Subject: small warehouse robot for training sites

We fit out practice warehouses. One customer, a logistics college, wants a small self-driving robot that finds a box, reads its bar code, lifts it from above and sets it down elsewhere. We need 20 a year.

The boxes are square in plan, 55 to 100 mm wide and 40 to 100 mm tall, and weigh up to 0.25 kg. They stand on the floor at any angle, and must go down squarely on the floor or on a shelf 120 mm high. The robot must also carry a flat item that is loaded by hand, and leave it on the floor at a station. That item measures up to 60 by 70 mm and is 1 to 4 mm thick.

The site is indoors, dry and level, with floor joints up to 3 mm high. On its way the robot passes under a beam 265 mm above the floor. It parks in a bay 380 mm wide and 700 mm long, turns round in a lane 850 mm wide, and should drive at 0.9 m/s or more. Students carry it, so 6 kg is the limit. It should run for 30 minutes on a charge. A stop button must halt every motion.

We supply four drive motors and a touchscreen controller from the college's robotics kit, and they must be used. Each motor gives 11 W at 12.8 V, 200 rpm and 0.5 N m (1.05 N m at peak), and measures 72 by 68 by 47 mm. Its socket takes a 6.35 mm square shaft, and its face has two #8-32 threads, 12.7 and 25.4 mm from the shaft's axis. The controller measures 140 by 102 by 45 mm, with M3 threads at 132 by 86 mm.

We aim at 3,500 euros each, without our own parts. A small machine shop with two fitters will build them. There is 2,000 euros for special tooling in all.

The designer's answer:

## Loads and heights

Loaded, the robot weighs at most 6.25 kg, or 61 N. If it rocks on two wheels, each takes 31 N. The tallest box must hang over the shelf, yet the robot must pass under the beam.

| Choice | Option | Result |
|---|---|---|
| Wheels | Four plain tyres | Scrub on the spot is 0.7 × 61 N × 0.162 m = 6.9 N m; the motors' rated 39 N at 0.150 m gives 5.9. Out |
| | Mecanum | Sideways drive isn't asked for, and front and rear wheels couldn't be geared together |
| | Four omni | Nothing holds the robot sideways: out of a bend it could coast on after a stop. Out |
| | **Tyres in front, omni at the rear** | With half the weight on them, the tyres hold 0.7 × 30.5 N = 21 N sideways; the rear rollers take the sideways motion of a turn |
| Lift | Mast in front | Blocks the slot through which the flat item is loaded |
| | Hoist on a fixed boom, high enough for the shelf | At least 239 + 33 = 272 mm tall, over the beam's 265 |
| | **Hoist on a boom that rises 50 mm** | 239 mm tall on the way |
| Housings | Moulded | Several moulds on 2,000 euros, for 20 sets a year. Out |
| | **Printed nylon** | No tooling |

## Four motors, two gear trains

At 200 rpm, 0.9 m/s needs an 86 mm wheel. A 101.6 mm wheel gives 1.06 m/s. The front wheels run on plain rubber rings, 20 mm wide and 5 mm thick. Each of a rear wheel's 24 crowned rollers covers 17 degrees of the rim. Two rows of twelve, set 15 degrees apart, leave no gap.

The motors lie back to back in pairs. Outside them come the inner rail, gears, side rail and wheel, 338 mm over all. Five gears join the wheels of a side, so both motors still drive when one wheel loses its grip. Each has 54 teeth of module 1.5, so four pitches of 81 mm make the 324 mm wheelbase. Three gears would need a radius of 81 mm, more than the axle's height of 50.8. A peak motor load is 1.05 N m / 40.5 mm = 26 N at the teeth. That bends them with 26 / (9 × 1.5 × 0.4) = 5 MPa, light work for acetal, which bears some 20 MPa for long.

## A stem that rises only for the shelf

With the stem down, a 100 mm box hangs 87 mm above the floor; raised, 137 mm. The stem is a 40 mm square tube, sized for the lead screw and four tie screws inside it. It runs on four acetal pads, which hold 46 mm of it when down and 35 mm when raised.

The hoist's current limit of 0.4 A holds the chain to 0.2 N m / 10.2 mm = 20 N. On a snag this puts 20 N × 123 mm = 2.5 N m on the stem, or 0.7 MPa in the tube. Gussets lead that load through the printed boom.

## A claw on one chain and two tapes

A claw on a chain alone would spin. Two tapes, 34 mm behind the chain, keep it from turning and give its turn drive something to push against. The left tape is also its flat cable. The tapes wind in layers. Beside a chain on a plain drum they would pay out up to 2.2 mm more and tilt the claw by 2.2 / 34, about 4 degrees. So the radius of the chain's groove grows by a tape's thickness, 0.15 mm, each turn. When raised, a tapered fork on the boom keys the claw.

One cam moves four fingers through four push bars, so the box is centred. A screw holds the grip without current. The hooks have rubber edges.

## A lid that lets the flat item fall

The item lies on a sliding lid. As the lid runs back 80 mm, a fixed scraper holds the item over the window until it drops. The low plate's underside is flush along the item's path and 5 mm above the floor, so the robot drives on over a 4 mm item.

## What each axis needs and gets

| Axis | Need | Rated drive |
|---|---|---|
| Wheels | 6.25 kg at 1 m/s², with 3 N of rolling drag: 9 N | 4 × 0.5 / 0.0508 = 39 N |
| Stem | About 1 kg: 10 N, plus pad friction of at most 2 × 0.2 × 10 N × 123 mm / 35 mm = 14 N | 30 N, Tr8x2 screw on a 624 bearing |
| Hoist | Box and claw, about 0.41 kg: 4 N | 0.2 / 0.0102 = 20 N, worm gearmotor |
| Claw turn | 0.002 N m for a 100 mm box at 5 rad/s² | 0.012 × 52 × 0.35 = 0.2 N m, worm |
| Fingers | 2.5 N / 0.5 friction × 26.6 mm = 0.13 N m; doubled for safety, 0.27 | 0.45 N m for all four |
| Lid | Under 1 N | 10 N, rack and pinion |

## Pieces for twenty robots a year

| Pieces | Material | Process and what it asks |
|---|---|---|
| Hubs, column, boom, drum, claw base, fingers | PA12 | Printed from powder; seats of pressed-in ball bearings left 0.08 mm tight, then bored |
| Rollers, 960 a year | Natural rubber on steel pins | Moulded, parted at the crown; the one mould |
| Front tyres | Natural rubber sheet, 20 mm | Cut by water jet, glued to the hub against its shoulder |
| Side rails | Aluminium 6063-T6 | Channel, sawn; seats reamed in one set-up |
| Inner rails, low plate, rear panel | Aluminium 5052-H32 | Laser-cut; the panel bent |
| Collars, hangers, cross members | Aluminium 6061-T6 | Turned, or bar faced and tapped |
| Wheel shafts; idler axles | Steel C45; 11SMnPb30 | Sawn square bar; turned |
| Gears, bumper, pads | Acetal | Hobbed; milled; laser-cut |
| Deck, lid | ABS | Laser-cut sheet; the deck also milled, for room over the gears |
| Cam; slider and push bars | Stainless 301; brass C360 | Laser-cut; milled |

Gearmotors, lead screw, ball bearings, slip ring, sensors, radios, battery and relay are bought.

## Supply, stop and moving cables

A 12.8 V, 1.1 Ah battery holds 14 Wh, which allows a mean of 28 W for 30 minutes. It sits over the rear axle. There its 0.35 kg × 340 mm outweighs the box's 0.25 kg × 147 mm about the front axle.

The stop button makes every drive brake, and a relay cuts the supply 0.5 s later. To stand still by then takes 6.25 kg × 1.06 / 0.5 = 13 N, well within the tyres' grip. Screws and worms lock themselves.

Three cables loop up to the boom, gripped by a comb on the deck so that their plugs feel no pull. The claw's twelve cores pass through a slip ring in the drum.

## Assembly and service

Each inner rail takes its bearings, shafts, motors and axles, and the cross members join the two. Gears, side rails and wheels go on from outside, then the low plate from below. The deck comes with its column and electronics built on. Battery, boom, hoist and claw follow. The battery charges in place and comes out after four screws and two plugs. Each wheel comes off after one set screw.

## Check against the brief

- Boxes of 55 to 100 mm: met, about 48 to 112 mm between the hooks. The tips reach 22 mm below the box's top, so on a 40 mm box they clear the floor.
- 0.25 kg: to be tested. The grip is 17 N in all, or 8 N of hold at a friction of 0.5, against 2.5 N.
- Any angle: to be tested. The claw turns 90 degrees each way, and its own corner passes the column's sensor by 5 mm. A boom 5 mm shorter would leave less than 0.5 mm, too little for a hanging claw.
- Shelf of 120 mm: met, 137 mm under the tallest box.
- Squarely down: to be tested. Chain and tapes both wind at a radius of 9.925 mm plus 0.15 mm for each turn, so they pay out the same length; how level the box lands must be seen.
- Flat item: it fits the 84 by 71 mm opening; the drop is to be tested.
- Joints of 3 mm: for a single joint met only if the tyres sink less than 0.5 mm under load, with 4.0 mm under the bumper and 3.5 mm under the front screw heads of the low plate. To be tested with the rear wheels on another joint just then. That lowers the bumper by 3 × 68 / 324 = 0.6 mm, to 3.4 mm; hung 0.5 mm lower, it would strike. The screw heads then hang lowest, at 3.5 - 3 × 25 / 324 = 3.3 mm, and how far the tyres sink under load must still be measured.
- Beam: met, 239 mm. Bay of 380 by 700 mm: met, 338 by 597 mm with the claw turned to its widest.
- Lane of 850 mm: to be tested. The robot turns about the axle of its front tyres, and the rear wheels' outer corners, 375 mm back and 167 mm out, sweep about 820 mm.
- Speed: met, 1.06 m/s.
- 6 kg: to be weighed. The pieces come to about 5.2 kg by their volumes, and cables and details will eat into the rest.
- Finding boxes, bar code and 30 minutes: to be tested.
- Stop: to be tested, above all out of a bend. There the front tyres hold 21 N sideways, and standing still within 0.5 s takes 13 N.
- Kit motors and controller: used, met.
- Price and tooling: not costed. Before release, quotes for all pieces but the buyer's motors and controller must be summed against 3,500 euros, and those for the roller mould and the inner rails' drilling jig against 2,000.
- Twenty a year by two fitters: not shown; the hours for one robot must be worked out.
- Means to keep price and tooling low: printed housings, laser-cut sheet, bar stock and a single mould.

Weak spots, each open until the buyer has agreed to it or the test named is done:

- Only the front tyres hold the robot sideways, and it has no parking brake.
- The pads' 0.3 mm play on each side lets the raised boom nod 0.6 / 35 × 117 = 2 mm.
- The motor sockets leave an estimated 3 degrees of play, about 2.7 mm at the tread.
- The flat item goes in through a slot only 14 mm high, between bumper and motors.
- Whether a snagged chain could tip the robot is to be tested. The hoist is limited to its rated 20 N. The robot then stays down if its weight acts more than 20 N × 153 mm / 51 N = 60 mm behind the front axle, which weighing must show. The motor's peak of 34 N would ask for 102 mm.

## Sideways drift and a forward tip

The front tyres and the hoist's limit are there for safety. Two tests hold up the robot's release: a stop out of a bend at full speed, and a snagged chain at 20 N.

design.py (build123d, millimetres) builds the pieces and their assembly, and ends with product, the parts list, where each made piece names the folder of its shop programs. Its other words: bodies: what moves as one, the first standing still; joins: how the copies of a body hold; joints: a tree, each at 0 in the pose drawn; stops: copies that meet at the end of a range; loops: pins that close a linkage; couples: gears, screws, belts and cables; rolls: how it runs on the floor; cables: drawn only; order: each copy with the way it comes from, and how far; show: about six seconds of the product at work; along: threaded on before the wire is fixed; yearly: how many are made in a year; spec: the ratings, loads, sizes and flows of such a product; drives: what moves each axis; tools: tool points with their payload. Part 1 of 5:

FILE: design.py
"""Automata warehouse robot: chassis on front tyres and rear omni wheels, telescopic stem, chain hoist, turning four-finger claw and drop lid.

x across, y rearward from the front axle, z up from the floor.
"""
import math
from functools import cache

from build123d import *


CUT = Mode.SUBTRACT
UP, DOWN, RIGHT, LEFT, REAR, FRONT = (0, 0, 1), (0, 0, -1), (1, 0, 0), (-1, 0, 0), (0, 1, 0), (0, -1, 0)
SIDES = (-1, 1)

# ---- Fasteners and fits
PITCH = {1.6: 0.35, 2: 0.4, 2.5: 0.45, 3: 0.5, 4: 0.7}
CLEAR = {1.6: 1.8, 2: 2.4, 2.2: 2.6, 2.5: 2.9, 2.9: 3.4, 3: 3.4, 4: 4.5}
PILOT = {2.2: 1.7, 2.9: 2.3}
SINK = 2.24  # ISO 10642 head, in screw diameters
LEAD_IN, SMALL_EDGE, FINE_EDGE = 0.4, 0.3, 0.2
VOLTS = 12.8
PRESSURE_ANGLE = 20
SHORT_SET_SCREW_L, SET_SCREW_L, LONG_SET_SCREW_L = 3, 4, 6
THIN_NUT = (5.5, 1.5)  # M3, across flats and thickness
KIT_THREAD, KIT_PITCH, KIT_CLEAR, KIT_SCREW_L = 4.17, 0.794, 4.3, 9.5  # #8-32 UNC x 3/8 inch
INSERTS = {2.5: (3.5, 4), 3: (4, 4), 4: (5, 6)}  # heat-set: hole and length
PIN_D, PIN_BORE, SEAT_PLAY = 2, 2.05, 0.1  # a dowel's reamed hole in metal, and its play in sintered nylon
SEAT_STOCK, SEAT_PRESS = 0.08, 0.02  # bearing seats and the wheels' bores are sintered tight, then cut to size; a bearing's to a light press
PORT_SIZE, PORT_KEY, PORT_DEPTH, PLUG_GRIP, PLUG_BORE = (8, 5), (3, 1), 5, 4, 3.2
POLE_D = (6, 5)  # plus and minus can't be swapped
CABLE_GRIP = 0.2  # a clip is so much narrower than its cable

# ---- Wheels: tyres in front, omni at the rear
WHEEL_R = AXLE_Z = 50.8
ROW_X, ROW_GAP = 140.3, 20
ROLLERS, ROLLER_R, ROLLER_L, ROLLER_PIN_L = 12, 6.3, 15, 20
ROLLER_ORBIT = WHEEL_R - ROLLER_R
ROW_TWIST = 180 / ROLLERS
RIM_IN_R, LUG_R, RING_IN_R, RING_T = 36.2, 47.8, 31, 2.2
SPOKES, SPOKE_W, SPOKE_T = 8, 4, 7
RING_SCREWS, RING_SCREW_R, RING_BOSS_D, RING_PILOT_L = 4, 34, 6, 8
HUB_D, HUB_REACH = 14, 7.6
NOSE_D, NOSE_Z, NOSE_SCREW_Z, NOSE_NUT_R = 18, (19, 28.7), 25.1, 6.4
WHEEL_TURN = 5
TYRE_SEAT_R, TYRE_RIM_R, TYRE_W = 45.8, 41.8, 20

# ---- Drive train; the shafts are the kit's 1/4 inch square with rounded corners
GEAR_M, GEAR_TEETH, GEAR_W, GEAR_BACKLASH = 1.5, 54, 9, 0.1
GEAR_X, GEAR_HUB_D, GEAR_HUB_OUT = 98, 13, 1.5
GEAR_DISH_R, GEAR_DISH, GEAR_STEP_R, GEAR_STEP = 29, 1.5, 32, 0.5
GEAR_BACK_R, GEAR_BACK = 34, 4.5
GEAR_HOLE_D, GEAR_HOLE_RINGS = 4.5, (14, 23)
GEAR_PITCH = GEAR_M * GEAR_TEETH
STATIONS = [k * GEAR_PITCH for k in range(5)]
WHEELBASE = STATIONS[-1]
SHAFT_W, SHAFT_CORNER, SHAFT_TIP_D, SHAFT_EDGE, SQUARE_BORE, ROUND_BORE = 6.35, 1.2, 6.5, 1, 6.45, 8.1
WHEEL_SHAFT_X, WHEEL_SHAFT_L = 63, 106
IDLER_GEAR_BORE, AXLE_D, AXLE_SHOULDER_D, AXLE_SEAT, AXLE_SPIGOT_D, AXLE_SHORT, AXLE_THREAD = 8, 7.9, 11, 6, 5.97, 0.3, 9
BUSH_SEAT, BUSH_PRESS, BUSH_L, BUSH_FLANGE_D, BUSH_FLANGE_T = 11, 0.08, 4, 14, 1.5
BUSH_BORE = 8.2  # the bore closes by 0.1 in the seat
COLLAR_D, COLLAR_L = 14, 5.5
SLEEVE_D, SLEEVE_NECK_D, SLEEVE_STEP, SLEEVE_L = 14, 11, 8, 12.3
END_PLAY = 0.1
MOTOR_X, MOTOR_L, MOTOR_H, MOTOR_NOSE, MOTOR_TAIL, MOTOR_EDGE = 73, 72, 47, 22, 46, 5
MOTOR_SEAMS, SEAM_W, SEAM_DEPTH, MOTOR_INSERTS, MOTOR_BOSS_D = (16, 57), 1.6, 2.5, (12.7, 25.4), 7
MOTOR_CAP_TAPER, MOTOR_DOOR_SEAM, MOTOR_NOTCH = 3, 68, (62, 2, 7)
MOTOR_SOCKET_D, MOTOR_SOCKET_L, MOTOR_THREAD, MOTOR_PORT_X, MOTOR_PORT_OFF = 12, 12, 9, 32, 11
HANGER_X, HANGER_Y = 19.5, 55

# ---- Frame
RAIL_X, RAIL_H, RAIL_W, RAIL_T, RAIL_FRONT = 131, 54, 12, 4, -27
RAIL_REAR = 372
GRID, SQUARE, SQUARE_CORNER, SQUARE_ROW = 12.7, 8, 1.6, 11
NOTCH_W, NOTCH_DEPTH = 3, 1.5
POST_X, UPRIGHT_Y, DECK_POST_Y = 123.5, -21, (44, 204, 364)
LOW_POST_Y = 58
INNER_X, INNER_T, INNER_H = 81, 3, 16
CROSS_Y, CROSS_W, CROSS_TIP_D, CROSS_THREAD = (HANGER_Y, WHEELBASE - HANGER_Y), 8, 10, 9
PANEL_T, PANEL_H, PANEL_WING, PANEL_FLANGE, PANEL_SCREW = 1.5, 40, 104, 27, 20
STANDOFF_D, STANDOFF_BORE, STANDOFF_EDGE = 7.5, 4.3, 0.3
UPRIGHT_W, UPRIGHT_SPAN, UPRIGHT_LUG = 9, (-10, 6), 6.7

# ---- Low plate and lid
LOW_TOP, LOW_T, LOW_HALF, LOW_FRONT, LOW_REAR = 6.5, 1.5, 128, -65.5, 75
TAIL_HALF, TAIL_REAR, DROP_HALF, DROP_Y = 54, 192, 42, (-13, 61)
FLUSH_HOLE, FLUSH_ROOM, LOW_HEAD = 3.5, 0.4, (8, 1.5)  # a countersink keeps a land, and its head has room over the plate; the low heads hang lowest, 3.5 above the floor
BUMPER_Y, BUMPER_D, BUMPER_H, BUMPER_LIP, BUMPER_REBATE = -68, 13, 9, 2.3, 2.5
BUMPER_SCREWS_X, BUMPER_SCREW_Y = (-105, -35, 35, 105), -60.5
GUIDE_X, GUIDE_W, GUIDE_LIP, GUIDE_H, GUIDE_GAP, GUIDE_Y, GUIDE_L = 49, 6, 2, 4, 2.3, 48, 204
GUIDE_HOLES = (-94, -27, 27, 94)
BRIDGE_Y, BRIDGE_HALF, BRIDGE_T, SCRAPER_T = (58, 85), 53, 2, 8
SCRAPER_H, FINS, FIN_T, FIN_PITCH = 12, 7, 1.5, 12
LID_T, LID_HALF, LID_Y, LID_TAIL_X = 2, 45.7, (-18, 70), (5, 23)
LID_STROKE = 80
RACK_X, RACK_W, RACK_H, RACK_L, RACK_M, RACK_SCREWS, RACK_PLAY = 15, 6, 10, 100, 1, (12, 88), 0.25
PINION_Y, PINION_TEETH, PINION_HUB_D, PINION_L, SMALL_BACKLASH = 174, 18, 10, 10.6, 0.08
PINION_Z = LOW_TOP + LID_T + RACK_H - RACK_M + RACK_M * PINION_TEETH / 2 + RACK_PLAY
LID_MOTOR_X, BRACKET_L, BRACKET_WALL, BRACKET_SCREWS = 26, 18, 1.4, ((34, 158), (34, 186))
LID_MAGNET_X, LID_SWITCH_AT = 8.5, (8, 165)

# ---- Deck and what stands on it
DECK_Z, DECK_T, DECK_HALF, DECK_FRONT = 93.4, 5, 110, -68
DECK_REAR, EAR_X, EAR_W = 378, 130, 16
DECK_TOP = DECK_Z + DECK_T
DECK_WINDOWS = ((-45, 56, 63, 92), (-40, 40, 112, 200), (-42, 42, 218, 258), (-40, 40, 322, 358))
RELIEF_X, RELIEF_W, RELIEF_DEPTH, RELIEF_CORNER = 96.5, 21, 1, 6  # over each gear
WALL_W, WALL_H, WALL_THREAD, WALL_HOLE_D, WALL_HOLE_Y, WALL_HOLE_Z = 5, 10, 6, 3, -43, 7
CROSS_WALL_Y = 218
TENON_X, TENON_W, TENON_PLAY = 70, 10, 0.2
BAR_D, BAR_Y, BAR_Z, BAR_THREAD, BAR_EDGE, DOME_D = 7, -60, 3.8, 9, 0.3, 11
RADIO_AT, RADIO_L, RADIO_H, RADIO_T = (99.3, -12), 46, 44.6, 6.6
RADIO_EARS, EAR_T, LUG_T = ((-6.9, -16), (-6.9, 16)), 2, 4
LIDAR_AT, LIDAR_W, LIDAR_H, LIDAR_INSERTS = (-91.5, 60), 13.6, 37.4, (-4, 4)
BRAIN_AT, BRAIN_SIZE, SCREEN_SIZE, BRAIN_INSERTS = (10, 156), (140, 102, 45), (110, 68), (132, 86)
LOW_PORT_Z, PORT_ROWS, POWER_X, POWER_Z, FRONT_PORTS_X, STOP_PORT_X = 4, (13.6, 23.6), (68, 58), 28, (-50, -40, 68), 46
BATTERY_Y, BATTERY_SIZE, BATTERY_POLES, CHARGE_SOCKET = 340, (160, 46, 36), ((-39, 9.6), (30, 28)), (5.7, 9.5, 22)
STRAP_X, STRAP_W, STRAP_T, STRAP_FOOT, STRAP_SCREW_Y = 50, 12, 1, 13, 30.5
FUSE_AT, FUSE_SIZE, FUSE_EARS = (12, 291), (32, 14, 18), (-11, 11)
RELAY_AT, RELAY_SIZE, RELAY_EARS, WIRE_HOLE_AT, WIRE_HOLE_D = (70, 280), (30, 30, 20), (-19, 19), (42, 271), 8
STOP_AT, STOP_D, STOP_CAP_D, STOP_H, STOP_TERMINAL_Z = (-90, 292), 16, 11, 13.6, 84
BOARD_Y, BOARD_SIZE, BOARD_T, BOARD_CORNER, BOARD_HOLES, SPACER_L = 143, (104, 76), 1.6, 2, (94, 50), 3
BOARD_PLUGS = {"reader": (-38, -1), "claw": (-22.5, -1), "top": (-8, -1), "stem": (4, -1), "stem ends": (16.5, -1), "sensor": (26, -1), "hoist": (38, -1),
               "link": (0, 1), "lid": (20, 1), "lid ends": (-20, 1)}  # place across the robot, and front or rear edge
LOOP_D, LOOP_Y, COMB_W, COMB_SCREWS = {"claw": 3, "top": 1.5, "hoist": 3}, 78, 8, ((-14, 97), (30, 97))  # the three cables to the boom

# ---- Column and stem, measured from the stem's axis on the deck
STEM_X, STEM_Y = 10, -30
COLUMN_HALF, COLUMN_FRONT, COLUMN_H, COLUMN_WALL, COLUMN_CORNER = 32.5, -36.5, 83.1, 2, 4
COLUMN_REAR, NECK_HALF, NECK_FRONT, NECK_REAR, NECK_Z = 58, 25.3, -27.8, 28.5, (50, 97.6)
WEB_X, WEB_T, WEB_Z = 8, 2.4, 59
RIB_X, RIB_W, RIB_H = 2, 3, 2
FRONT_BOSSES, REAR_BOSSES, COLUMN_LUGS = ([(s * x, y) for s in SIDES] for x, y in ((26, -17), (26, 51), (38, 48.5)))
COLUMN_BOSS_D, COLUMN_BOSS_TOP = 9.6, 20
CABLE_GATE = (-19, 22.5, 12, 22)
TUBE_W, TUBE_T, TUBE_L, STEM_STROKE = 40, 2, 86.5, 50
PAD_W, PAD_T, PAD_L, PAD_PLAY, PAD_Z, PAD_SCREW_Z, PAD_BOSS_D = 20, 3, 46, 0.3, 51.5, 88, 7
BASE_TOP, BASE_T, BASE_FRONT, STEM_BEARING_Z, KEEPER_R, WASHER = 9.1, 2.5, -25, 8, 9.5, (3.2, 7, 0.5)
STEM_GEAR_M, STEM_GEAR_TEETH, STEM_GEAR_W, STEM_GEAR_Z = 1, 36, 5, -4.6
STEM_GEAR_HUB, STEM_GEAR_NOSE, STEM_SHAFT_D, STEM_GEAR_PLAY = (15, 5.4), (6.6, 2.2), 4, 0.2
STEM_MOTOR_Y = STEM_GEAR_M * STEM_GEAR_TEETH + STEM_GEAR_PLAY
STEM_MOTOR_D, STEM_MOTOR_L, STEM_MOTOR_HOLES = 20, 49, (-7.5, 7.5)
SCREW_D, SCREW_LEAD, SCREW_TOP = 8, 2, 84  # Tr8x2
NUT_D, NUT_FLANGE_D, NUT_FLANGE_T, NUT_HOLE_R = 10.2, 22, 3.5, 8
CARRIER_FOOT, CARRIER_SEAT, CARRIER_TOP, TIE_GRID, TIE_CLEAR, TIE_FUNNEL = 3, 22, 33, (20, 24), 4.3, 9
MARK_X, MARK_Z, MAST_Y, STOP_LUG = 15.5, 16, 25.5, (7, 3.5)  # magnet on the right, stop lug on the left
READER_AT, BEZEL_SIZE, READER_X, INDICATOR_X, WINDOW_H, BEZEL_SCREWS = (-15, 27.9), (30, 17.5, 2.5), (-9.6, 8.4), (10.3, 13.3), 9.6, ((-12.3, -4.7), (-12.3, 4.7))
SENSOR_AT, SENSOR_SIZE, LENS, LAMP = (20.2, 29.3), (18.5, 48.5, 4.5), ((0.4, 1.3), 5.3, 10.8), ((-2.9, 18), 2.3, 4.8)
SENSOR_INSERTS, SENSOR_PORT = ((-2, -12), (-2, 14)), (5, 5)
HALL_SIZE, HALL_EYE, SWITCH_WALL, MAGNET_D, MAGNET_T, MAGNET_SEAT = (8, 14, 4), 7, 2, 4, 2, 4.1

# ---- Boom and claw, measured from the claw's axis on its underside
OVERHANG, CLAW_Z = 117, 195.3
CLAW_HALF, CLAW_T, CLAW_CORNER, CLAW_TURN = 53, 5, 8, 90
PLATE_Z = (5.7, 10.7)
HOOD_Z, HOOD_SLOPE, HOOD_WALL, HOOD_HALF, WELL_R, WELL_LEAD_IN, BAY_REAR = 21.7, 0.205, 1.2, 52, 50.3, 1.5, 67
HEAD_HALF, HEAD_FRONT, HEAD_BOTTOM = 56.5, OVERHANG + COLUMN_FRONT, -13.3
HEAD_REAR, HEAD_TAIL, HEAD_TOP, HEAD_WALL, FLOOR_Z, FLOOR_T, BULKHEAD_T = 192, 1, 41, 1.6, 1.7, 2.4, 2.5
SPINE_X, SPINE_Z, SPINE_KNEE, FLOOR_RIB_X = (5.5, 8), 18.2, 52, (28, 30.4)
GUSSETS, GUSSET_TOP = ((SPINE_X, 101), (FLOOR_RIB_X, 99), ((WELL_R, HOOD_HALF), 96)), 34.5  # each with its place across and its rear end
COVER_SCREWS = [(s * x, y) for x, y in ((44, 147), (49.5, 184)) for s in SIDES]
DRUM_Y, DRUM_Z, DRUM_D, DRUM_SPAN, DRUM_HUB_D, DRUM_END, DRUM_SCREW_Z, DRUM_NUT_R, DRUM_BORE = 115, 21.7, 20.4, (-10, 7.6), 14, 13.5, 10.2, 5.1, 6
HOIST_X, HOIST_WALL, HOIST_HOLES, HOIST_BOX, HOIST_END, HOIST_L = 16.5, 2.5, [(a, b) for a in (-9, 9) for b in (-9, 24)], (32, 46, 22), 15, 87
HOIST_PILOT, HOIST_SHAFTS, HOIST_STROKE = 10, (18, 14), 210
CHAIN_D, CHAIN_R, CHAIN_Y, WRAPS, WRAP_PITCH, ANCHOR_Z, GROOVE_D, GUARD_R, GUARD_X = 2, 10.2, -6, 4, 3, -7.1, 2.3, 12.1, (-4.5, 6.2)  # the chain's radius is a mean
EYE_D, EYE_BORE, EYE_NECK, EYE_POCKET = 3.6, 2.3, 2.4, (4, 1)
IDLER_R, IDLER_D, IDLER_W, IDLER_GROOVE, IDLER_Z, IDLER_PIN_L = 4.5, 10.2, 4.8, 2.4, 16, 8
IDLER_AT = (0, CHAIN_Y + IDLER_R, IDLER_Z)
FORK_X, FORK_Y, FORK_Z, FORK_TAPER = (2.7, 5), (-10, 7), 10.9, (1.5, 2.6)
TAPE_X, TAPE_Y, TAPE_W, TAPE_T, TAPE_SLIT = 43.5, 28, 7, 0.15, 0.8  # the room for a 12-core flat cable of 0.5 pitch
SPOOL_D, SPOOL_FLANGE_D, SPOOL_CHEEK, SPOOL_HUB_L = 19.7, 23, 1.1, 5.4  # the chain's groove grows as a tape's layers do
PULLEY_D, PULLEY_W, PULLEY_Z, PULLEY_PIN_L, PULLEY_CHEEK = 10, 7.2, 23.2, 10, 2.4
SLIP_RING_D, SLIP_RING_L, SLIP_ROTOR_D, SLIP_ROTOR_L, SLIP_RING_X, SLIP_ROOM = 12.5, 19.5, 5, 5, -51.6, 14
FOLD_R, DRUM_SOCKET_X, DRUM_SOCKET_R, SOCKET_SEAT, ROTOR_WINDOW = 9, -20, 8.1, 0.4, (4, 6)  # the left tape's fold, and its socket on the drum's hub
HOLDER_T, HOLDER_SCREWS = 3, ((-50.6, -14), (-50.6, 14))
MAGNET_AT, SWITCH_GAP, TOP_LEAD_X = (-13, 24), 1, -20  # one magnet serves the hoist's top switch above it and the turn's home switch below it
TURRET_R, CROSS_RIB, CROSS_RIB_W = 49.5, 1.5, 9
TURRET_WALL, TURRET_H, CLAW_FLOOR, LID_WALL, HUMP_WALL = 1.5, 8.6, 1.5, 1, 1.2
CLAW_SCREW_R, CLAW_SCREW_ANGLE, CLAW_BOSS_D, CLAW_BOSS_H = 43, 20, 7, 6.8
FOOT_SPAN, FOOT_W, FOOT_H = (9, 28), 5.5, 8.5
FINGER_R, FINGER_W, FINGER_PIVOT_Z, FINGER_SHUT, FINGER_OPEN = 44.7, 5.5, 6.3, -25, 45
HOOK_R, HOOK_Z, POINT_R, POINT_Z = 34.5, -20.3, 41.5, -30.8
TIP_R, TIP_T = 39.2, 5  # the hook's edge is rubber
FINGER_ANGLES = (270, 0, 90, 180)
LEVER, SLIT_W, SLIT_Z, PIVOT_PIN_L, PUSH_PIN_L = 5.8, 2.4, (-5.4, -3.7), 12, 5
PUSH_Z, PEG_D, PEG_PLAY, TONGUE_W, TONGUE_X, TONGUE_Z, TONGUE_SLOT = (-0.5, 1.3), 2.5, 0.2, 2, (-5.5, 2.7), (-2.7, 3.3), 2.1
CAM_R, CAM_T, CAM_WEB, CAM_SWING, CAM_SHUT_R, CAM_BOSS_D, CAM_EAR_D = 14.3, 2, 1.5, 40, 8.8, 12, 7
BAR_SHUT, BAR_OPEN = (LEVER * math.sin(math.radians(angle)) for angle in (FINGER_SHUT, FINGER_OPEN))
PEG_R, CAM_RISE = CAM_SHUT_R - BAR_SHUT, (BAR_OPEN - BAR_SHUT) / CAM_SWING  # with the fingers upright, and the scroll's rise for each degree
CAM_SHUT, CAM_OPEN = BAR_SHUT / CAM_RISE, BAR_OPEN / CAM_RISE
CAM_ARM_ANGLE = 180 - CAM_SHUT
MICRO_SIZE, MICRO_ENCODER, MICRO_SHAFT_D, MICRO_PILOT, MICRO_HOLES, MICRO_PLAY = (12, 10, 30), 6, 3, 4, (-4.5, 4.5), 0.15  # N20 with its encoder
TURN_Y, TURN_Z, TURN_WALL = 12.5, 8.6, 1.5
GRIP_X, GRIP_Y, GRIP_Z, GRIP_SCREW_L, GRIP_FLOAT = -25, 6, 6, 40, 0.3
SLIDER_X, SLIDER_L, SLIDER_H, SLIDER_PEG, ROD_D, ROD_BORE, ROD_OFF, ROD_Y, ROD_L = (-11.6, 3), 7, 4.6, (3, 1.9), 3, 3.05, -8.6, 7.5, 36
SLIDER_Y, SLIDER_SHUT, SLIDER_OPEN = (GRIP_X * math.tan(math.radians(CAM_ARM_ANGLE + turn)) for turn in (0, CAM_SHUT, CAM_OPEN))
THRUST_Y, THRUST_WALL = -27.3, 2.7
WORM_M, WORM_D, WORM_L, WORM_Y, DISC_TEETH, DISC_W, DISC_BACKLASH, WORM_PLAY = 0.5, 6, 12, 9, 52, 3.4, 0.1, 0.1
WORM_X = (WORM_M * DISC_TEETH + WORM_D) / 2 + WORM_PLAY
WORM_LEAD_ANGLE = math.degrees(math.atan(WORM_M / WORM_D))
DISC_BEARING_Z, DISC_BOSS_D, DISC_TOP, DISC_SLOT, DISC_THREAD, CHAIN_PIN_Z, CHAIN_PIN_L = 0.7, 22, 15, 10.6, 6.8, 11.45, 16
ARM_T, ARM_SCREWS, ARM_THREAD, ARM_FRONT, ARM_TIP, ARM_LEG_X, WEAVE = 2.5, ((-8.3, 1.5), (8.3, 1.5)), 4.2, (-7, 4, 9), 48.5, 33, 4
DOG_R, DOG_HALF, DOG_Z, DOG_SPARE = 17.2, 8, 10.8, 0.5  # the turn's stop
WEIGHT_D, WEIGHT_L, WEIGHTS = 15, 6.4, ((-39.5, 56), (39.5, 56))
SOCKET_SIZE, SOCKET_AT, TAPE_SOCKET, TAPE_SOCKET_Y, LOOM_D, LOOM_CLIP = (7, 10, 4.3), (-10, -26), (8.4, 7, 2.6), 14, 2, (-20.5, 7)
LANDING_AT, LANDING_SIZE, LANDING_EYE, LANDING_SEAT = (15, -19), (6, 6, 3), 4, 0.5


# ======== Features

def block(x0, x1, y0, y1, z0, z1, mode=Mode.ADD):
    with Locations((min(x0, x1), min(y0, y1), min(z0, z1))):
        Box(abs(x1 - x0), abs(y1 - y0), abs(z1 - z0), align=Align.MIN, mode=mode)


def rod(d, start, way, length, mode=Mode.ADD):
    with Locations(Plane(start, z_dir=way)):
        Cylinder(d / 2, length, align=(Align.CENTER, Align.CENTER, Align.MIN), mode=mode)


def cone(d0, d1, start, way, length, mode=CUT):
    with Locations(Plane(start, z_dir=way)):
        Cone(d0 / 2, d1 / 2, length, align=(Align.CENTER, Align.CENTER, Align.MIN), mode=mode)


def sunk_hole(d, start, way, length, hole=None):
    """Clearance hole for a countersunk screw."""
    hole = hole or CLEAR[d]
    rod(hole, start, way, length, CUT)
    cone(SINK * d, hole, start, way, (SINK * d - hole) / 2)


def tapped_hole(d, start, way, depth):
    """Blind thread, with the tap drill two pitches deeper and its point."""
    core, deep = d - PITCH[d], depth + 2 * PITCH[d]
    rod(d, start, way, depth, CUT)
    rod(core, start, way, deep, CUT)
    cone(core, 0, Vector(start) + Vector(way) * deep, way, 0.3 * core)


def nut_pocket(outer, z, end):
    """For a set screw toward +x and its thin nut, which slides in from the hub's end and bears on the outer wall."""
    across, thickness = THIN_NUT
    block(outer - thickness - 0.3, outer, -across / 2 - 0.1, across / 2 + 0.1, z - 0.6 * across, end, CUT)
    rod(CLEAR[3], (0, 0, z), RIGHT, 2 * outer, CUT)


def oblong(x0, x1, y0, y1, z, corner):
    with BuildSketch(Plane.XY.offset(z)) as sketch:
        with Locations(((x0 + x1) / 2, (y0 + y1) / 2)):
            RectangleRounded(x1 - x0, y1 - y0, corner)
    return sketch.sketch


def slab(x0, x1, y0, y1, z0, z1, corner, mode=Mode.ADD):
    extrude(oblong(x0, x1, y0, y1, z0, corner), z1 - z0, dir=UP, mode=mode)


def outline(points, plane=Plane.XY):
    with BuildSketch(plane) as sketch:
        Polygon(*points, align=None)
    return sketch.sketch


def stepped(*steps, start=0, edge=LEAD_IN):
    """Radius and height along a turned piece, from its steps (diameter, length), both ends chamfered."""
    points, z = [], start
    for d, length in steps:
        points += [(d / 2, z), (d / 2, z + length)]
        z += length
    (first, _), (last, _) = points[0], points[-1]
    return [(first - edge, start), (first, start + edge), *points[1:-1], (last, z - edge), (last - edge, z)]


def turned(profile, bore=0, edge=LEAD_IN):
    """Revolves a profile about z, round a bore with a lead-in at each mouth."""
    low, high, r = profile[0][1], profile[-1][1], bore / 2
    inside = [(r + edge, high), (r, high - edge), (r, low + edge), (r + edge, low)] if bore else [(0, high), (0, low)]
    revolve(outline([*profile, *inside], Plane.XZ), Axis.Z)


def polar(r, degrees):
    return r * math.cos(math.radians(degrees)), r * math.sin(math.radians(degrees))


def tip_diameter(module, teeth):
    return module * (teeth + 2)


def gear_outline(module, teeth, backlash, z=0, turn=0):
    """Involute teeth, one of them centred on the x axis."""
    angle, pitch = math.radians(PRESSURE_ANGLE), module * teeth / 2
    base, tip, root = pitch * math.cos(angle), pitch + module, pitch - 1.25 * module
    involute = lambda a: math.tan(a) - a
    half = lambda r: math.degrees((math.pi * module / 2 - backlash) / (2 * pitch) + involute(angle) - involute(math.acos(min(base / r, 1))))
    foot, step = max(base, root), 360 / teeth
    at = lambda r, degrees: (*polar(r, degrees), z)
    edges = []
    for mid in (turn + k * step for k in range(teeth)):
        for way in SIDES:
            edges.append(Edge.make_three_point_arc(*(at(r, mid + way * half(r)) for r in (foot, pitch, tip))))
            if foot > root:
                edges.append(Edge.make_line(*(at(r, mid + way * half(r)) for r in (root, foot))))
        edges.append(Edge.make_three_point_arc(*(at(tip, mid + way * half(tip)) for way in (-1, 0, 1))))
        edges.append(Edge.make_three_point_arc(*(at(root, a) for a in (mid + half(root), mid + step / 2, mid + step - half(root)))))
    return Face(Wire(edges))


def bent_strip(points, thickness, plane):
    """Section of a sheet along a middle line with square corners, each bent to an inside radius of one thickness."""
    with BuildSketch(plane) as sketch:
        with BuildLine():
            FilletPolyline(*points, radius=1.5 * thickness)
            offset(amount=thickness / 2, side=Side.LEFT, closed=True)
        make_face()
        with BuildLine():
            FilletPolyline(*points, radius=1.5 * thickness)
            offset(amount=thickness / 2, side=Side.RIGHT, closed=True)
        make_face()
    return sketch.sketch


def facing(point, way, top=UP):
    """A place on a wall, its z out of the wall and its y toward the top."""
    return Location(Plane(point, Vector(top).cross(Vector(way)), way))


def keyed_body(grow, z0, z1, mode):
    """Section of the four-pin plug and its sockets."""
    x, y = (size / 2 + grow for size in PORT_SIZE)
    block(-x, x, -y, y, z0, z1, mode)
    block(-PORT_KEY[0] / 2, PORT_KEY[0] / 2, 0, PORT_SIZE[1] / 2 + PORT_KEY[1], z0, z1, mode)


def sockets(*places):
    with Locations(*places):
        keyed_body(0, -PORT_DEPTH, 0, CUT)


def corners(size):
    return [(a * size[0] / 2, b * size[1] / 2) for b in SIDES for a in SIDES]


# ======== Wheels and drive train, each along its own z

def roller_seats(z, turn):
    """Pockets for one row of rollers, and grooves for their pins."""
    with PolarLocations(ROLLER_ORBIT, ROLLERS, turn), Locations((0, 0, z)):
        Cylinder(ROLLER_R + 0.5, ROLLER_L + 0.8, rotation=(90, 0, 0), mode=CUT)
        Cylinder(PIN_D / 2 + 0.15, ROLLER_PIN_L + 0.5, rotation=(90, 0, 0), mode=CUT)


RING_SCREW_AT = [polar(RING_SCREW_R, ROW_TWIST / 2 + k * 360 / RING_SCREWS) for k in range(RING_SCREWS)]


def hub_body(rim):
    """Rim, from its inner radius on, with nose and spokes."""
    revolve(outline(rim, Plane.XZ), Axis.Z)
    turned(stepped((HUB_D, HUB_REACH + NOSE_Z[0]), (NOSE_D, NOSE_Z[1] - NOSE_Z[0]), start=-HUB_REACH))
    with PolarLocations(0, SPOKES, ROW_TWIST / 2):
        block(0, rim[0][0] + 1, -SPOKE_W / 2, SPOKE_W / 2, (ROW_GAP - SPOKE_T) / 2, (ROW_GAP + SPOKE_T) / 2)


def hub_bore():
    """Square and broached to slide on the shaft; a set screw in a captive nut locks it."""
    Box(SQUARE_BORE - SEAT_STOCK, SQUARE_BORE - SEAT_STOCK, 4 * ROW_GAP, mode=CUT)
    cone(SQUARE_BORE + 3, SQUARE_BORE, (0, 0, -HUB_REACH), UP, 1.5)
    nut_pocket(NOSE_NUT_R, NOSE_SCREW_Z, NOSE_Z[1])


def make_wheel_hub():
    """Rear hub, for two rows of rollers."""
    with BuildPart() as part:
        rim = [(RIM_IN_R, 0), (LUG_R, 0), (LUG_R, RING_T), (ROLLER_ORBIT, RING_T + 1), (ROLLER_ORBIT, ROW_GAP - RING_T - 1), (LUG_R, ROW_GAP - RING_T), (LUG_R, ROW_GAP), (RIM_IN_R, ROW_GAP)]
        hub_body(rim)
        with Locations(*RING_SCREW_AT):
            rod(RING_BOSS_D, (0, 0, 0), UP, ROW_GAP)
            rod(PILOT[2.2], (0, 0, 0), UP, RING_PILOT_L, CUT)
            rod(PILOT[2.2], (0, 0, ROW_GAP), DOWN, RING_PILOT_L, CUT)
        roller_seats(0, 0)
        roller_seats(ROW_GAP, ROW_TWIST)
        hub_bore()
    return part.part


def make_front_hub():
    """A shoulder on its inner side places the tyre, which slides on from outside."""
    with BuildPart() as part:
        hub_body([(TYRE_RIM_R, -RING_T), (LUG_R, -RING_T), (LUG_R, 0), (TYRE_SEAT_R, 0), (TYRE_SEAT_R, TYRE_W), (TYRE_RIM_R, TYRE_W)])
        hub_bore()
    return part.part


def make_tyre():
    """A plain ring, which holds the robot sideways."""
    with BuildPart() as part:
        rod(2 * WHEEL_R, (0, 0, 0), UP, TYRE_W)
        rod(2 * TYRE_SEAT_R, (0, 0, 0), UP, TYRE_W, CUT)
    return part.part


def make_roller_ring():
    with BuildPart() as part:
        revolve(outline([(RING_IN_R, 0), (LUG_R, 0), (LUG_R, -RING_T + 0.6), (LUG_R - 1.2, -RING_T), (RING_IN_R, -RING_T)], Plane.XZ), Axis.Z)
        roller_seats(0, 0)
        with Locations(*RING_SCREW_AT):
            rod(CLEAR[2.2], (0, 0, 0), DOWN, RING_T, CUT)
    return part.part


def make_roller():
    """The tread is crowned to the wheel's circle, so that the wheel runs round."""
    end = math.sqrt(WHEEL_R ** 2 - (ROLLER_L / 2) ** 2) - ROLLER_ORBIT
    with BuildPart() as part:
        with BuildSketch(Plane.XZ):
            with BuildLine():
                Polyline((end, -ROLLER_L / 2), (PIN_D / 2, -ROLLER_L / 2), (PIN_D / 2, ROLLER_L / 2), (end, ROLLER_L / 2))
                ThreePointArc((end, ROLLER_L / 2), (ROLLER_R, 0), (end, -ROLLER_L / 2))
            make_face()
        revolve(axis=Axis.Z)
    return part.part


GEAR_L = GEAR_HUB_OUT + GEAR_W
GEAR_HOLES = [polar(r, a) for r in GEAR_HOLE_RINGS for a in range(0, 360, 90)]


def gear_body():
    extrude(gear_outline(GEAR_M, GEAR_TEETH, GEAR_BACKLASH, GEAR_HUB_OUT), GEAR_W, dir=UP)
    rod(2 * GEAR_STEP_R, (0, 0, GEAR_HUB_OUT), UP, GEAR_STEP, CUT)
    rod(2 * GEAR_DISH_R, (0, 0, GEAR_HUB_OUT), UP, GEAR_DISH, CUT)
    rod(2 * GEAR_BACK_R, (0, 0, GEAR_L), DOWN, GEAR_BACK, CUT)
    rod(GEAR_HUB_D, (0, 0, 0), UP, GEAR_L)
    with Locations(*GEAR_HOLES):
        rod(GEAR_HOLE_D, (0, 0, 0), UP, GEAR_L, CUT)


def make_drive_gear():
    with BuildPart() as part:
        gear_body()
        Box(SQUARE_BORE, SQUARE_BORE, 3 * GEAR_L, mode=CUT)
    return part.part


def make_idler_gear():
    with BuildPart() as part:
        gear_body()
        rod(IDLER_GEAR_BORE, (0, 0, 0), UP, GEAR_L, CUT)
    return part.part


def chamfered_ends(d, length, edge):
    """Turns the corners off both ends of a square bar."""
    revolve(outline([(0, 0), *stepped((d + 2 * edge, length), edge=edge), (0, length)], Plane.XZ), Axis.Z, mode=Mode.INTERSECT)


def make_wheel_shaft():
    with BuildPart() as part:
        slab(-SHAFT_W / 2, SHAFT_W / 2, -SHAFT_W / 2, SHAFT_W / 2, 0, WHEEL_SHAFT_L, SHAFT_CORNER)
        chamfered_ends(SHAFT_TIP_D, WHEEL_SHAFT_L, SHAFT_EDGE)
    return part.part


AXLE_X, AXLE_L = INNER_X + AXLE_SHORT, RAIL_X - INNER_X - 2 * AXLE_SHORT
IDLER_AXLE = stepped((AXLE_SPIGOT_D, INNER_T - AXLE_SHORT), (AXLE_SHOULDER_D, GEAR_X - END_PLAY - INNER_X - INNER_T), (AXLE_D, RAIL_X - RAIL_T - GEAR_X + END_PLAY), (AXLE_SPIGOT_D, RAIL_T - AXLE_SHORT))


def make_idler_axle():
    """Stands still, its spigots in the reamed holes of both rails: the three axles of a side hold the rails' bearings in line."""
    with BuildPart() as part:
        turned(IDLER_AXLE)
        tapped_hole(4, (0, 0, 0), UP, AXLE_THREAD)
        tapped_hole(4, (0, 0, AXLE_L), DOWN, AXLE_THREAD)
    return part.part


BUSH = stepped((BUSH_SEAT + BUSH_PRESS, BUSH_L), (BUSH_FLANGE_D, BUSH_FLANGE_T), start=-BUSH_L)
SLEEVE = stepped((SLEEVE_D, SLEEVE_STEP), (SLEEVE_NECK_D, SLEEVE_L - SLEEVE_STEP))
COLLAR = stepped((COLLAR_D, COLLAR_L))


def make_shaft_bearing():
    """A sleeve or a wheel's hub stands before its flange, so that it can't creep out."""
    with BuildPart() as part:
        turned(BUSH, BUSH_BORE)
    return part.part


def make_sleeve():
    with BuildPart() as part:
        turned(SLEEVE, ROUND_BORE)
    return part.part


def make_collar():
    with BuildPart() as part:
        turned(COLLAR, ROUND_BORE)
        rod(3, (0, 0, COLLAR_L / 2), RIGHT, COLLAR_D, CUT)
    return part.part


MOTOR_BOSS_L, MOTOR_PORT = INNER_X - MOTOR_X, facing((MOTOR_PORT_OFF, MOTOR_TAIL, MOTOR_PORT_X - MOTOR_X), REAR, RIGHT)


# The kit's smart motor: a socket for the 1/4 inch square shaft, and two #8-32 inserts in its face
def make_drive_motor():
    """Output face at z = 0; three seams run round cap, case and cartridge door."""
    half, (notch, notch_w, notch_l) = MOTOR_H / 2, MOTOR_NOTCH
    with BuildPart() as part:
        slab(-half, half, -MOTOR_NOSE, MOTOR_TAIL, -MOTOR_L, -MOTOR_SEAMS[0], MOTOR_EDGE)
        chamfer(part.edges().group_by(Axis.Z)[0], MOTOR_L - MOTOR_DOOR_SEAM - 1)
        extrude(oblong(-half, half, -MOTOR_NOSE, MOTOR_TAIL, -MOTOR_SEAMS[0], MOTOR_EDGE), MOTOR_SEAMS[0], dir=UP, taper=MOTOR_CAP_TAPER)
        fillet(part.edges().group_by(Axis.Z)[-1], MOTOR_EDGE - 1.5)
        for seam, wide, deep in (*((z, SEAM_W, SEAM_DEPTH) for z in MOTOR_SEAMS), (MOTOR_DOOR_SEAM, SEAM_W / 2, SEAM_W / 2)):
            block(-half, half, -MOTOR_NOSE, MOTOR_TAIL, -seam - wide / 2, -seam + wide / 2, CUT)
            slab(deep - half, half - deep, deep - MOTOR_NOSE, MOTOR_TAIL - deep, -seam - wide / 2, -seam + wide / 2, MOTOR_EDGE - deep)
        for side in SIDES:
            with Locations(*[(side * half, y, -sum(MOTOR_SEAMS) / 2) for y in range(-13, 30, 6)]):
                Box(1.6, 2, 34, mode=CUT)  # cooling grooves
            with Locations(*[(side * half, y, -notch) for y in (-MOTOR_NOSE, MOTOR_TAIL)]):
                Box(2 * notch_l, notch_l, notch_w, mode=CUT)  # the door's catches
        for y in MOTOR_INSERTS:
            rod(MOTOR_BOSS_D, (0, y, 0), UP, MOTOR_BOSS_L)
            rod(KIT_THREAD, (0, y, MOTOR_BOSS_L), DOWN, MOTOR_THREAD, CUT)
        rod(MOTOR_SOCKET_D + 0.1, (0, 0, 0), DOWN, MOTOR_SOCKET_L + 0.1, CUT)
        sockets(MOTOR_PORT)
    return part.part


def make_drive_motor_output():
    with BuildPart() as part:
        rod(MOTOR_SOCKET_D, (0, 0, -MOTOR_SOCKET_L), UP, MOTOR_SOCKET_L + 1)
        block(-SQUARE_BORE / 2, SQUARE_BORE / 2, -SQUARE_BORE / 2, SQUARE_BORE / 2, WHEEL_SHAFT_X - MOTOR_X - 0.5, 1, CUT)
    return part.part


# ======== Frame

RAIL_TOP, RAIL_BOTTOM, RAIL_INSIDE = AXLE_Z + RAIL_H / 2, AXLE_Z - RAIL_H / 2, RAIL_X - RAIL_T
WHEEL_STATIONS, IDLER_STATIONS = (0, WHEELBASE), STATIONS[1:-1]
PANEL_HOLES = [(RAIL_REAR - PANEL_SCREW, side * SQUARE_ROW) for side in SIDES]
RAIL_SQUARES = [(x, y) for k in range(-1, 29) for x, y in [(k * GRID, row) for row in ((-SQUARE_ROW, SQUARE_ROW) if k % 2 else (0,))]
                if all(math.hypot(max(abs(x - a) - SQUARE / 2, 0), max(abs(y - b) - SQUARE / 2, 0)) > room for a, b, room in [(s, 0, 7) for s in STATIONS] + [(a, b, 4.5) for a, b in PANEL_HOLES])]
RAIL_TAPS = (UPRIGHT_Y, LOW_POST_Y, *DECK_POST_Y)
RAIL_NOTCHES = [2 * k * GRID for k in range(15) if all(abs(2 * k * GRID - y) > 4 for y in RAIL_TAPS)]


def make_side_rail():
    """Channel along x, its back on z = 0."""
    with BuildPart() as part:
        block(RAIL_FRONT, RAIL_REAR, -RAIL_H / 2, RAIL_H / 2, 0, RAIL_W)
        block(RAIL_FRONT, RAIL_REAR, -RAIL_H / 2 + RAIL_T, RAIL_H / 2 - RAIL_T, RAIL_T, RAIL_W, CUT)
        with BuildSketch():
            with Locations(*RAIL_SQUARES):
                RectangleRounded(SQUARE, SQUARE, SQUARE_CORNER)
            with Locations(*[(x, 0) for x in WHEEL_STATIONS]):
                Circle(BUSH_SEAT / 2)
            with Locations(*[(x, 0) for x in IDLER_STATIONS]):
                Circle(AXLE_SEAT / 2)
            with Locations(*PANEL_HOLES):
                Circle(CLEAR[4] / 2)
        extrude(amount=RAIL_T, mode=CUT)
        with Locations(*[(x, 0) for x in WHEEL_STATIONS]):
            cone(BUSH_SEAT + 2 * LEAD_IN, BUSH_SEAT, (0, 0, 0), UP, LEAD_IN)
        with Locations(*[(x, 0, RAIL_W) for x in RAIL_NOTCHES]):
            Box(NOTCH_W, 2 * RAIL_H, 2 * NOTCH_DEPTH, mode=CUT)
        with Locations(*[(x, -RAIL_H / 2, RAIL_X - POST_X) for x in RAIL_TAPS]):
            rod(4, (0, 0, 0), REAR, RAIL_H, CUT)
    return part.part


MOTOR_HOLES = [*MOTOR_INSERTS, *(WHEELBASE - y for y in MOTOR_INSERTS)]


def inner_rail_outline():
    with BuildSketch() as sketch:
        SlotCenterPoint((WHEELBASE / 2, 0), (0, 0), INNER_H)
        with Locations(*[(x, 0) for x in CROSS_Y]):
            Circle(CLEAR[4] / 2, mode=CUT)
    return sketch.sketch


def make_inner_rail():
    """Carries the motors, the second bearing of each wheel shaft and the idlers' axles. All their holes are made in one jig."""
    with BuildPart() as part:
        extrude(inner_rail_outline(), INNER_T, dir=UP)
        for d, places in ((BUSH_SEAT, WHEEL_STATIONS), (AXLE_SEAT, IDLER_STATIONS), (KIT_CLEAR, MOTOR_HOLES)):
            with Locations(*[(x, 0) for x in places]):
                rod(d, (0, 0, 0), UP, INNER_T, CUT)
        with Locations(*[(x, 0) for x in WHEEL_STATIONS]):
            cone(BUSH_SEAT + 2 * LEAD_IN, BUSH_SEAT, (0, 0, INNER_T), DOWN, LEAD_IN)
    return part.part


PANEL_TOP = DECK_Z - AXLE_Z - 0.4


def panel_wing():
    return oblong(-PANEL_WING, PANEL_WING, 0, PANEL_TOP, 0, 3)


def make_rear_panel():
    with BuildPart() as part:
        x = RAIL_INSIDE - PANEL_T / 2
        extrude(bent_strip([(-x, PANEL_FLANGE), (-x, PANEL_T / 2), (x, PANEL_T / 2), (x, PANEL_FLANGE)], PANEL_T, Plane.XZ), PANEL_H / 2, both=True)
        extrude(panel_wing(), PANEL_T, dir=UP)
        for _, y in PANEL_HOLES:
            rod(CLEAR[4], (-RAIL_X, y, PANEL_SCREW), RIGHT, 2 * RAIL_X, CUT)
    return part.part


CROSS_L, CROSS_TOP, CROSS_EDGE = 2 * INNER_X, AXLE_Z + CROSS_W / 2, 1
CROSS_TAPS = [INNER_X + side * HANGER_X for side in SIDES]


def make_cross_member():
    """Joins the inner rails at the tails of each pair of motors, and hangs under the deck."""
    with BuildPart() as part:
        block(-CROSS_W / 2, CROSS_W / 2, -CROSS_W / 2, CROSS_W / 2, 0, CROSS_L)
        chamfered_ends(CROSS_TIP_D, CROSS_L, CROSS_EDGE)
        tapped_hole(4, (0, 0, 0), UP, CROSS_THREAD)
        tapped_hole(4, (0, 0, CROSS_L), DOWN, CROSS_THREAD)
        for z in CROSS_TAPS:
            rod(4, (-CROSS_W / 2, 0, z), RIGHT, CROSS_W, CUT)
    return part.part


DECK_STANDOFF, MOTOR_HANGER, LOW_STANDOFF = (stepped((STANDOFF_D, length)) for length in (DECK_Z - RAIL_TOP, DECK_Z - CROSS_TOP, RAIL_BOTTOM - LOW_TOP))


def standoff(profile):
    with BuildPart() as part:
        turned(profile, STANDOFF_BORE, STANDOFF_EDGE)
    return part.part


def make_deck_standoff():
    return standoff(DECK_STANDOFF)


def make_motor_hanger():
    return standoff(MOTOR_HANGER)


def make_low_standoff():
    return standoff(LOW_STANDOFF)


def make_upright():
    """Its lug bears on the rail's end."""
    high = RAIL_BOTTOM - LOW_TOP
    with BuildPart() as part:
        slab(-UPRIGHT_W / 2, UPRIGHT_W / 2, *UPRIGHT_SPAN, 0, high + UPRIGHT_LUG, 0.8)
        block(-UPRIGHT_W, UPRIGHT_W, RAIL_FRONT - UPRIGHT_Y - 0.2, UPRIGHT_SPAN[1], high, high + UPRIGHT_LUG, CUT)
        rod(CLEAR[4], (0, 0, 0), UP, high, CUT)
    return part.part


# ======== Low plate and lid

GUIDE_SCREWS = [(s * GUIDE_X, GUIDE_Y + y) for s in SIDES for y in GUIDE_HOLES if y != GUIDE_HOLES[2]]
BRIDGE_SCREWS = [(s * GUIDE_X, GUIDE_Y + GUIDE_HOLES[2]) for s in SIDES]
LOW_SCREWS = [(s * POST_X, y) for y in (UPRIGHT_Y, LOW_POST_Y) for s in SIDES]
LID_SWITCH_SCREW = (LID_SWITCH_AT[0] - HALL_EYE, LID_SWITCH_AT[1])
BUMPER_SCREWS = [(x, BUMPER_SCREW_Y) for x in BUMPER_SCREWS_X]
FLUSH_SCREWS = [*BUMPER_SCREWS, *GUIDE_SCREWS, *BRACKET_SCREWS, LID_SWITCH_SCREW]
LID_MAGNETS = [(LID_MAGNET_X, LID_SWITCH_AT[1] - y) for y in (0, LID_STROKE)]  # north up for shut, south up for open


def low_plate_outline():
    with BuildSketch() as sketch:
        Polygon((-LOW_HALF, LOW_FRONT), (LOW_HALF, LOW_FRONT), (LOW_HALF, LOW_REAR), (TAIL_HALF, LOW_REAR), (TAIL_HALF, TAIL_REAR), (-TAIL_HALF, TAIL_REAR), (-TAIL_HALF, LOW_REAR), (-LOW_HALF, LOW_REAR), align=None)
        fillet(sketch.vertices(), 2)
        add(oblong(-DROP_HALF, DROP_HALF, *DROP_Y, 0, 3), mode=CUT)
        with Locations(*LOW_SCREWS):
            Circle(CLEAR[4] / 2, mode=CUT)
    return sketch.sketch


def make_low_plate():
    """Between the uprights its underside is smooth, so that a dropped item passes under it."""
    with BuildPart() as part:
        extrude(low_plate_outline(), LOW_T, dir=UP)
        with Locations(*FLUSH_SCREWS):
            sunk_hole(2.5, (0, 0, 0), UP, LOW_T, FLUSH_HOLE)
    return part.part


def flush_thread(start, length):
    """Its mouth is chamfered, so that the countersunk head clamps the thin plate."""
    rod(2.5, start, UP, length, CUT)
    cone(2.5 + 2 * FLUSH_ROOM, 2.5, start, UP, FLUSH_ROOM)


def make_bumper():
    """Front face on y = 0; the low plate lies in its rebate."""
    with BuildPart() as part:
        block(-LOW_HALF, LOW_HALF, 0, BUMPER_D, 0, BUMPER_H)
        block(-LOW_HALF, LOW_HALF, BUMPER_LIP, BUMPER_D, 0, BUMPER_REBATE, CUT)
        for x in BUMPER_SCREWS_X:
            flush_thread((x, BUMPER_SCREW_Y - BUMPER_Y, BUMPER_REBATE), BUMPER_H - BUMPER_REBATE)
    return part.part


def make_lid_guide():
    """Along x, its lip toward +y."""
    with BuildPart() as part:
        block(-GUIDE_L / 2, GUIDE_L / 2, -GUIDE_W / 2, GUIDE_W / 2 + GUIDE_LIP, 0, GUIDE_H)
        block(-GUIDE_L / 2, GUIDE_L / 2, GUIDE_W / 2, GUIDE_W / 2 + GUIDE_LIP, 0, GUIDE_GAP, CUT)
        for x in GUIDE_HOLES:
            flush_thread((x, 0, 0), GUIDE_H)
    return part.part


def make_bridge():
    """Its scraper stands over the window and wipes the item off as the lid runs back; the fins keep a tipping item from climbing it.

    The lid is loaded by hand with flat items, to 4 mm thick. The robot leaves them by driving on forward.
    """
    inside, front, low = GUIDE_X - GUIDE_W / 2 - GUIDE_LIP - 0.3, BRIDGE_Y[0], LID_T + 0.4 - GUIDE_H
    fin = outline([(front, 0), (front + SCRAPER_T, 0), (front + FIN_T, low + SCRAPER_H), (front, low + SCRAPER_H)], Plane.YZ)
    with BuildPart() as one_fin:
        extrude(fin, FIN_T / 2, both=True)
    with BuildPart() as part:
        slab(-BRIDGE_HALF, BRIDGE_HALF, *BRIDGE_Y, 0, BRIDGE_T, 1)
        block(-inside, inside, front, front + SCRAPER_T, low, 0)
        with GridLocations(FIN_PITCH, 0, FINS, 1):
            add(one_fin.part)
        for x, y in BRIDGE_SCREWS:
            rod(CLEAR[2.5], (x, y, 0), UP, BRIDGE_T, CUT)
    return part.part


RACK_Y = BRIDGE_Y[1]
RACK_SCREWS_AT = [(RACK_X, RACK_Y + y) for y in RACK_SCREWS]
RACK_GAPS = [y for k in range(-40, 5) if 1 < (y := PINION_Y - RACK_Y + k * math.pi * RACK_M) < RACK_L - 1.5]
RACK_THREAD = 4.7

def lid_outline():
    (front, rear), (left, right), end = LID_Y, LID_TAIL_X, RACK_Y + RACK_L
    with BuildSketch() as sketch:
        Polygon((-LID_HALF, front), (LID_HALF, front), (LID_HALF, rear), (right, rear), (right, end), (left, end), (left, rear), (-LID_HALF, rear), align=None)
        fillet(sketch.vertices(), 1.2)
        with Locations(*LID_MAGNETS):
            Circle(MAGNET_SEAT / 2, mode=CUT)
    return sketch.sketch


def make_lid():
    with BuildPart() as part:
        extrude(lid_outline(), LID_T, dir=UP)
        for x, y in RACK_SCREWS_AT:
            sunk_hole(2, (x, y, 0), UP, LID_T)
    return part.part


def make_rack():
    """Along y, teeth up."""
    slope, line = math.tan(math.radians(PRESSURE_ANGLE)), RACK_H - RACK_M
    half = lambda z: math.pi * RACK_M / 4 + SMALL_BACKLASH / 2 + (z - line) * slope
    root = line - 1.25 * RACK_M
    with BuildPart() as part:
        block(-RACK_W / 2, RACK_W / 2, 0, RACK_L, 0, RACK_H)
        with BuildSketch(Plane.YZ):
            with Locations(*[(y, 0) for y in RACK_GAPS]):
                Polygon((-half(root), root), (half(root), root), (half(RACK_H), RACK_H), (-half(RACK_H), RACK_H), align=None)
        extrude(amount=RACK_W, both=True, mode=CUT)
        for y in RACK_SCREWS:
            tapped_hole(2, (0, y, 0), UP, RACK_THREAD)
    return part.part


PINION_SCREW_Z = (RACK_W + PINION_L) / 2
PINION_BLANK = stepped((tip_diameter(RACK_M, PINION_TEETH), RACK_W), (PINION_HUB_D, PINION_L - RACK_W), edge=SMALL_EDGE)


def make_pinion():
    with BuildPart() as part:
        turned(PINION_BLANK, MICRO_SHAFT_D, SMALL_EDGE)
        extrude(gear_outline(RACK_M, PINION_TEETH, SMALL_BACKLASH), PINION_L, dir=UP, mode=Mode.INTERSECT)
        rod(2.5, (0, 0, PINION_SCREW_Z), RIGHT, PINION_HUB_D, CUT)
    return part.part


def make_lid_motor_bracket():
    """Motor face on x = 0, motor axis over y = 0; its foot is the lid's rear stop."""
    high, wide, axis = MICRO_SIZE[0] / 2 + 0.2, MICRO_SIZE[1] / 2 + 0.2, PINION_Z - LOW_TOP
    with BuildPart() as part:
        slab(-BRACKET_WALL, BRACKET_L, LID_Y[1] + LID_STROKE - PINION_Y, TAIL_REAR - PINION_Y - 1, 0, 10, 1.5)
        block(-BRACKET_WALL, BRACKET_L, -wide - 2, wide + 2, 0, axis + high + 2)
        block(0, BRACKET_L, -wide, wide, axis - high, axis + high, CUT)
        rod(4.4, (0, 0, axis), LEFT, BRACKET_WALL, CUT)
        for z in MICRO_HOLES:
            rod(CLEAR[1.6], (0, 0, axis + z), LEFT, BRACKET_WALL, CUT)
        for x, y in BRACKET_SCREWS:
            rod(INSERTS[2.5][0], (x - LID_MOTOR_X, y - PINION_Y, 0), UP, INSERTS[2.5][1] + 1.5, CUT)
    return part.part


# ======== Deck

WALL_X = DECK_HALF - WALL_W / 2
HANGERS = [(s * HANGER_X, y) for s in SIDES for y in CROSS_Y]
DECK_POSTS = [(s * POST_X, y) for s in SIDES for y in DECK_POST_Y]
COLUMN_FEET, LUG_SCREWS = ([(STEM_X + x, STEM_Y + y) for x, y in places] for places in (FRONT_BOSSES, COLUMN_LUGS))
WALL_SCREWS = [(s * WALL_X, y) for s in SIDES for y in DECK_POST_Y]
UNIT_SCREWS = [(LIDAR_AT[0] + x, LIDAR_AT[1]) for x in LIDAR_INSERTS] + [(BRAIN_AT[0] + x, BRAIN_AT[1] + y) for x, y in corners(BRAIN_INSERTS)]
RADIO_SCREWS = [(s * (RADIO_AT[0] + x), RADIO_AT[1] + y) for s in SIDES for x, y in RADIO_EARS]
BOARD_SCREWS = [(x, BOARD_Y + y) for x, y in corners(BOARD_HOLES)]
STRAP_SCREWS = [(a * STRAP_X, BATTERY_Y + b * STRAP_SCREW_Y) for a in SIDES for b in SIDES]
FUSE_SCREWS = [(FUSE_AT[0], FUSE_AT[1] + y) for y in FUSE_EARS]
RELAY_SCREWS = [(RELAY_AT[0] + x, RELAY_AT[1]) for x in RELAY_EARS]
WALL_HOLES = [y for k in range(17) if all(abs((y := WALL_HOLE_Y + 2 * k * GRID) - post) > 5 for post in DECK_POST_Y)]
SUNK_FROM_ABOVE = [(4, p) for p in HANGERS + DECK_POSTS]
SUNK_FROM_BELOW = [(4, p) for p in COLUMN_FEET] + [(3, p) for p in WALL_SCREWS + UNIT_SCREWS]
TOP_INSERTS = [*STRAP_SCREWS, *FUSE_SCREWS, *RELAY_SCREWS, *RADIO_SCREWS, *LUG_SCREWS, *COMB_SCREWS]
DECK_INSERTS = TOP_INSERTS + BOARD_SCREWS


def deck_outline():
    with BuildSketch() as sketch:
        with Locations((0, DECK_FRONT)):
            Rectangle(2 * DECK_HALF, DECK_REAR - DECK_FRONT, align=(Align.CENTER, Align.MIN))
        with Locations(*[(0, y) for y in DECK_POST_Y]):
            RectangleRounded(2 * EAR_X, EAR_W, 6)
        fillet([v for v in sketch.vertices() if abs(abs(v.X) - DECK_HALF) < 0.01 and DECK_FRONT + 1 < v.Y < DECK_REAR - 1], 3)
        for window in DECK_WINDOWS:
            add(oblong(*window, 0, 8), mode=CUT)
        with Locations((STEM_X, STEM_Y), (STEM_X, STEM_Y + STEM_MOTOR_Y)):
            Circle(STEM_GEAR_HUB[0] / 2 + 1.5, mode=CUT)
        with Locations(STOP_AT):
            Circle(STOP_D / 2 + 0.15, mode=CUT)
        with Locations(WIRE_HOLE_AT):
            Circle(WIRE_HOLE_D / 2, mode=CUT)
        with Locations(*[(s * TENON_X, CROSS_WALL_Y - DECK_T / 2) for s in SIDES]):
            Rectangle(TENON_W + TENON_PLAY, DECK_T + TENON_PLAY, mode=CUT)
    return sketch.sketch


def make_deck():
    with BuildPart() as part:
        extrude(deck_outline(), DECK_T, dir=UP)
        for holes, z, way in ((SUNK_FROM_ABOVE, DECK_T, DOWN), (SUNK_FROM_BELOW, 0, UP)):
            for size in (3, 4):
                if places := [p for d, p in holes if d == size]:
                    with Locations(*places):
                        sunk_hole(size, (0, 0, z), way, DECK_T)
        with Locations(*DECK_INSERTS):
            rod(INSERTS[3][0], (0, 0, 0), UP, DECK_T, CUT)
        for side in SIDES:
            for y in STATIONS:
                slab(*sorted((side * RELIEF_X, side * EAR_X)), y - RELIEF_W / 2, y + RELIEF_W / 2, 0, RELIEF_DEPTH, RELIEF_CORNER, CUT)
    return part.part


def make_deck_wall():
    with BuildPart() as part:
        block(-WALL_W / 2, WALL_W / 2, DECK_FRONT, DECK_REAR, 0, WALL_H)
        rod(CLEAR[4], (-WALL_W / 2, BAR_Y, BAR_Z), RIGHT, WALL_W, CUT)
        for y in DECK_POST_Y:
            tapped_hole(3, (0, y, 0), UP, WALL_THREAD)
        for y in WALL_HOLES:
            rod(WALL_HOLE_D, (-WALL_W / 2, y, WALL_HOLE_Z), RIGHT, WALL_W, CUT)
    return part.part
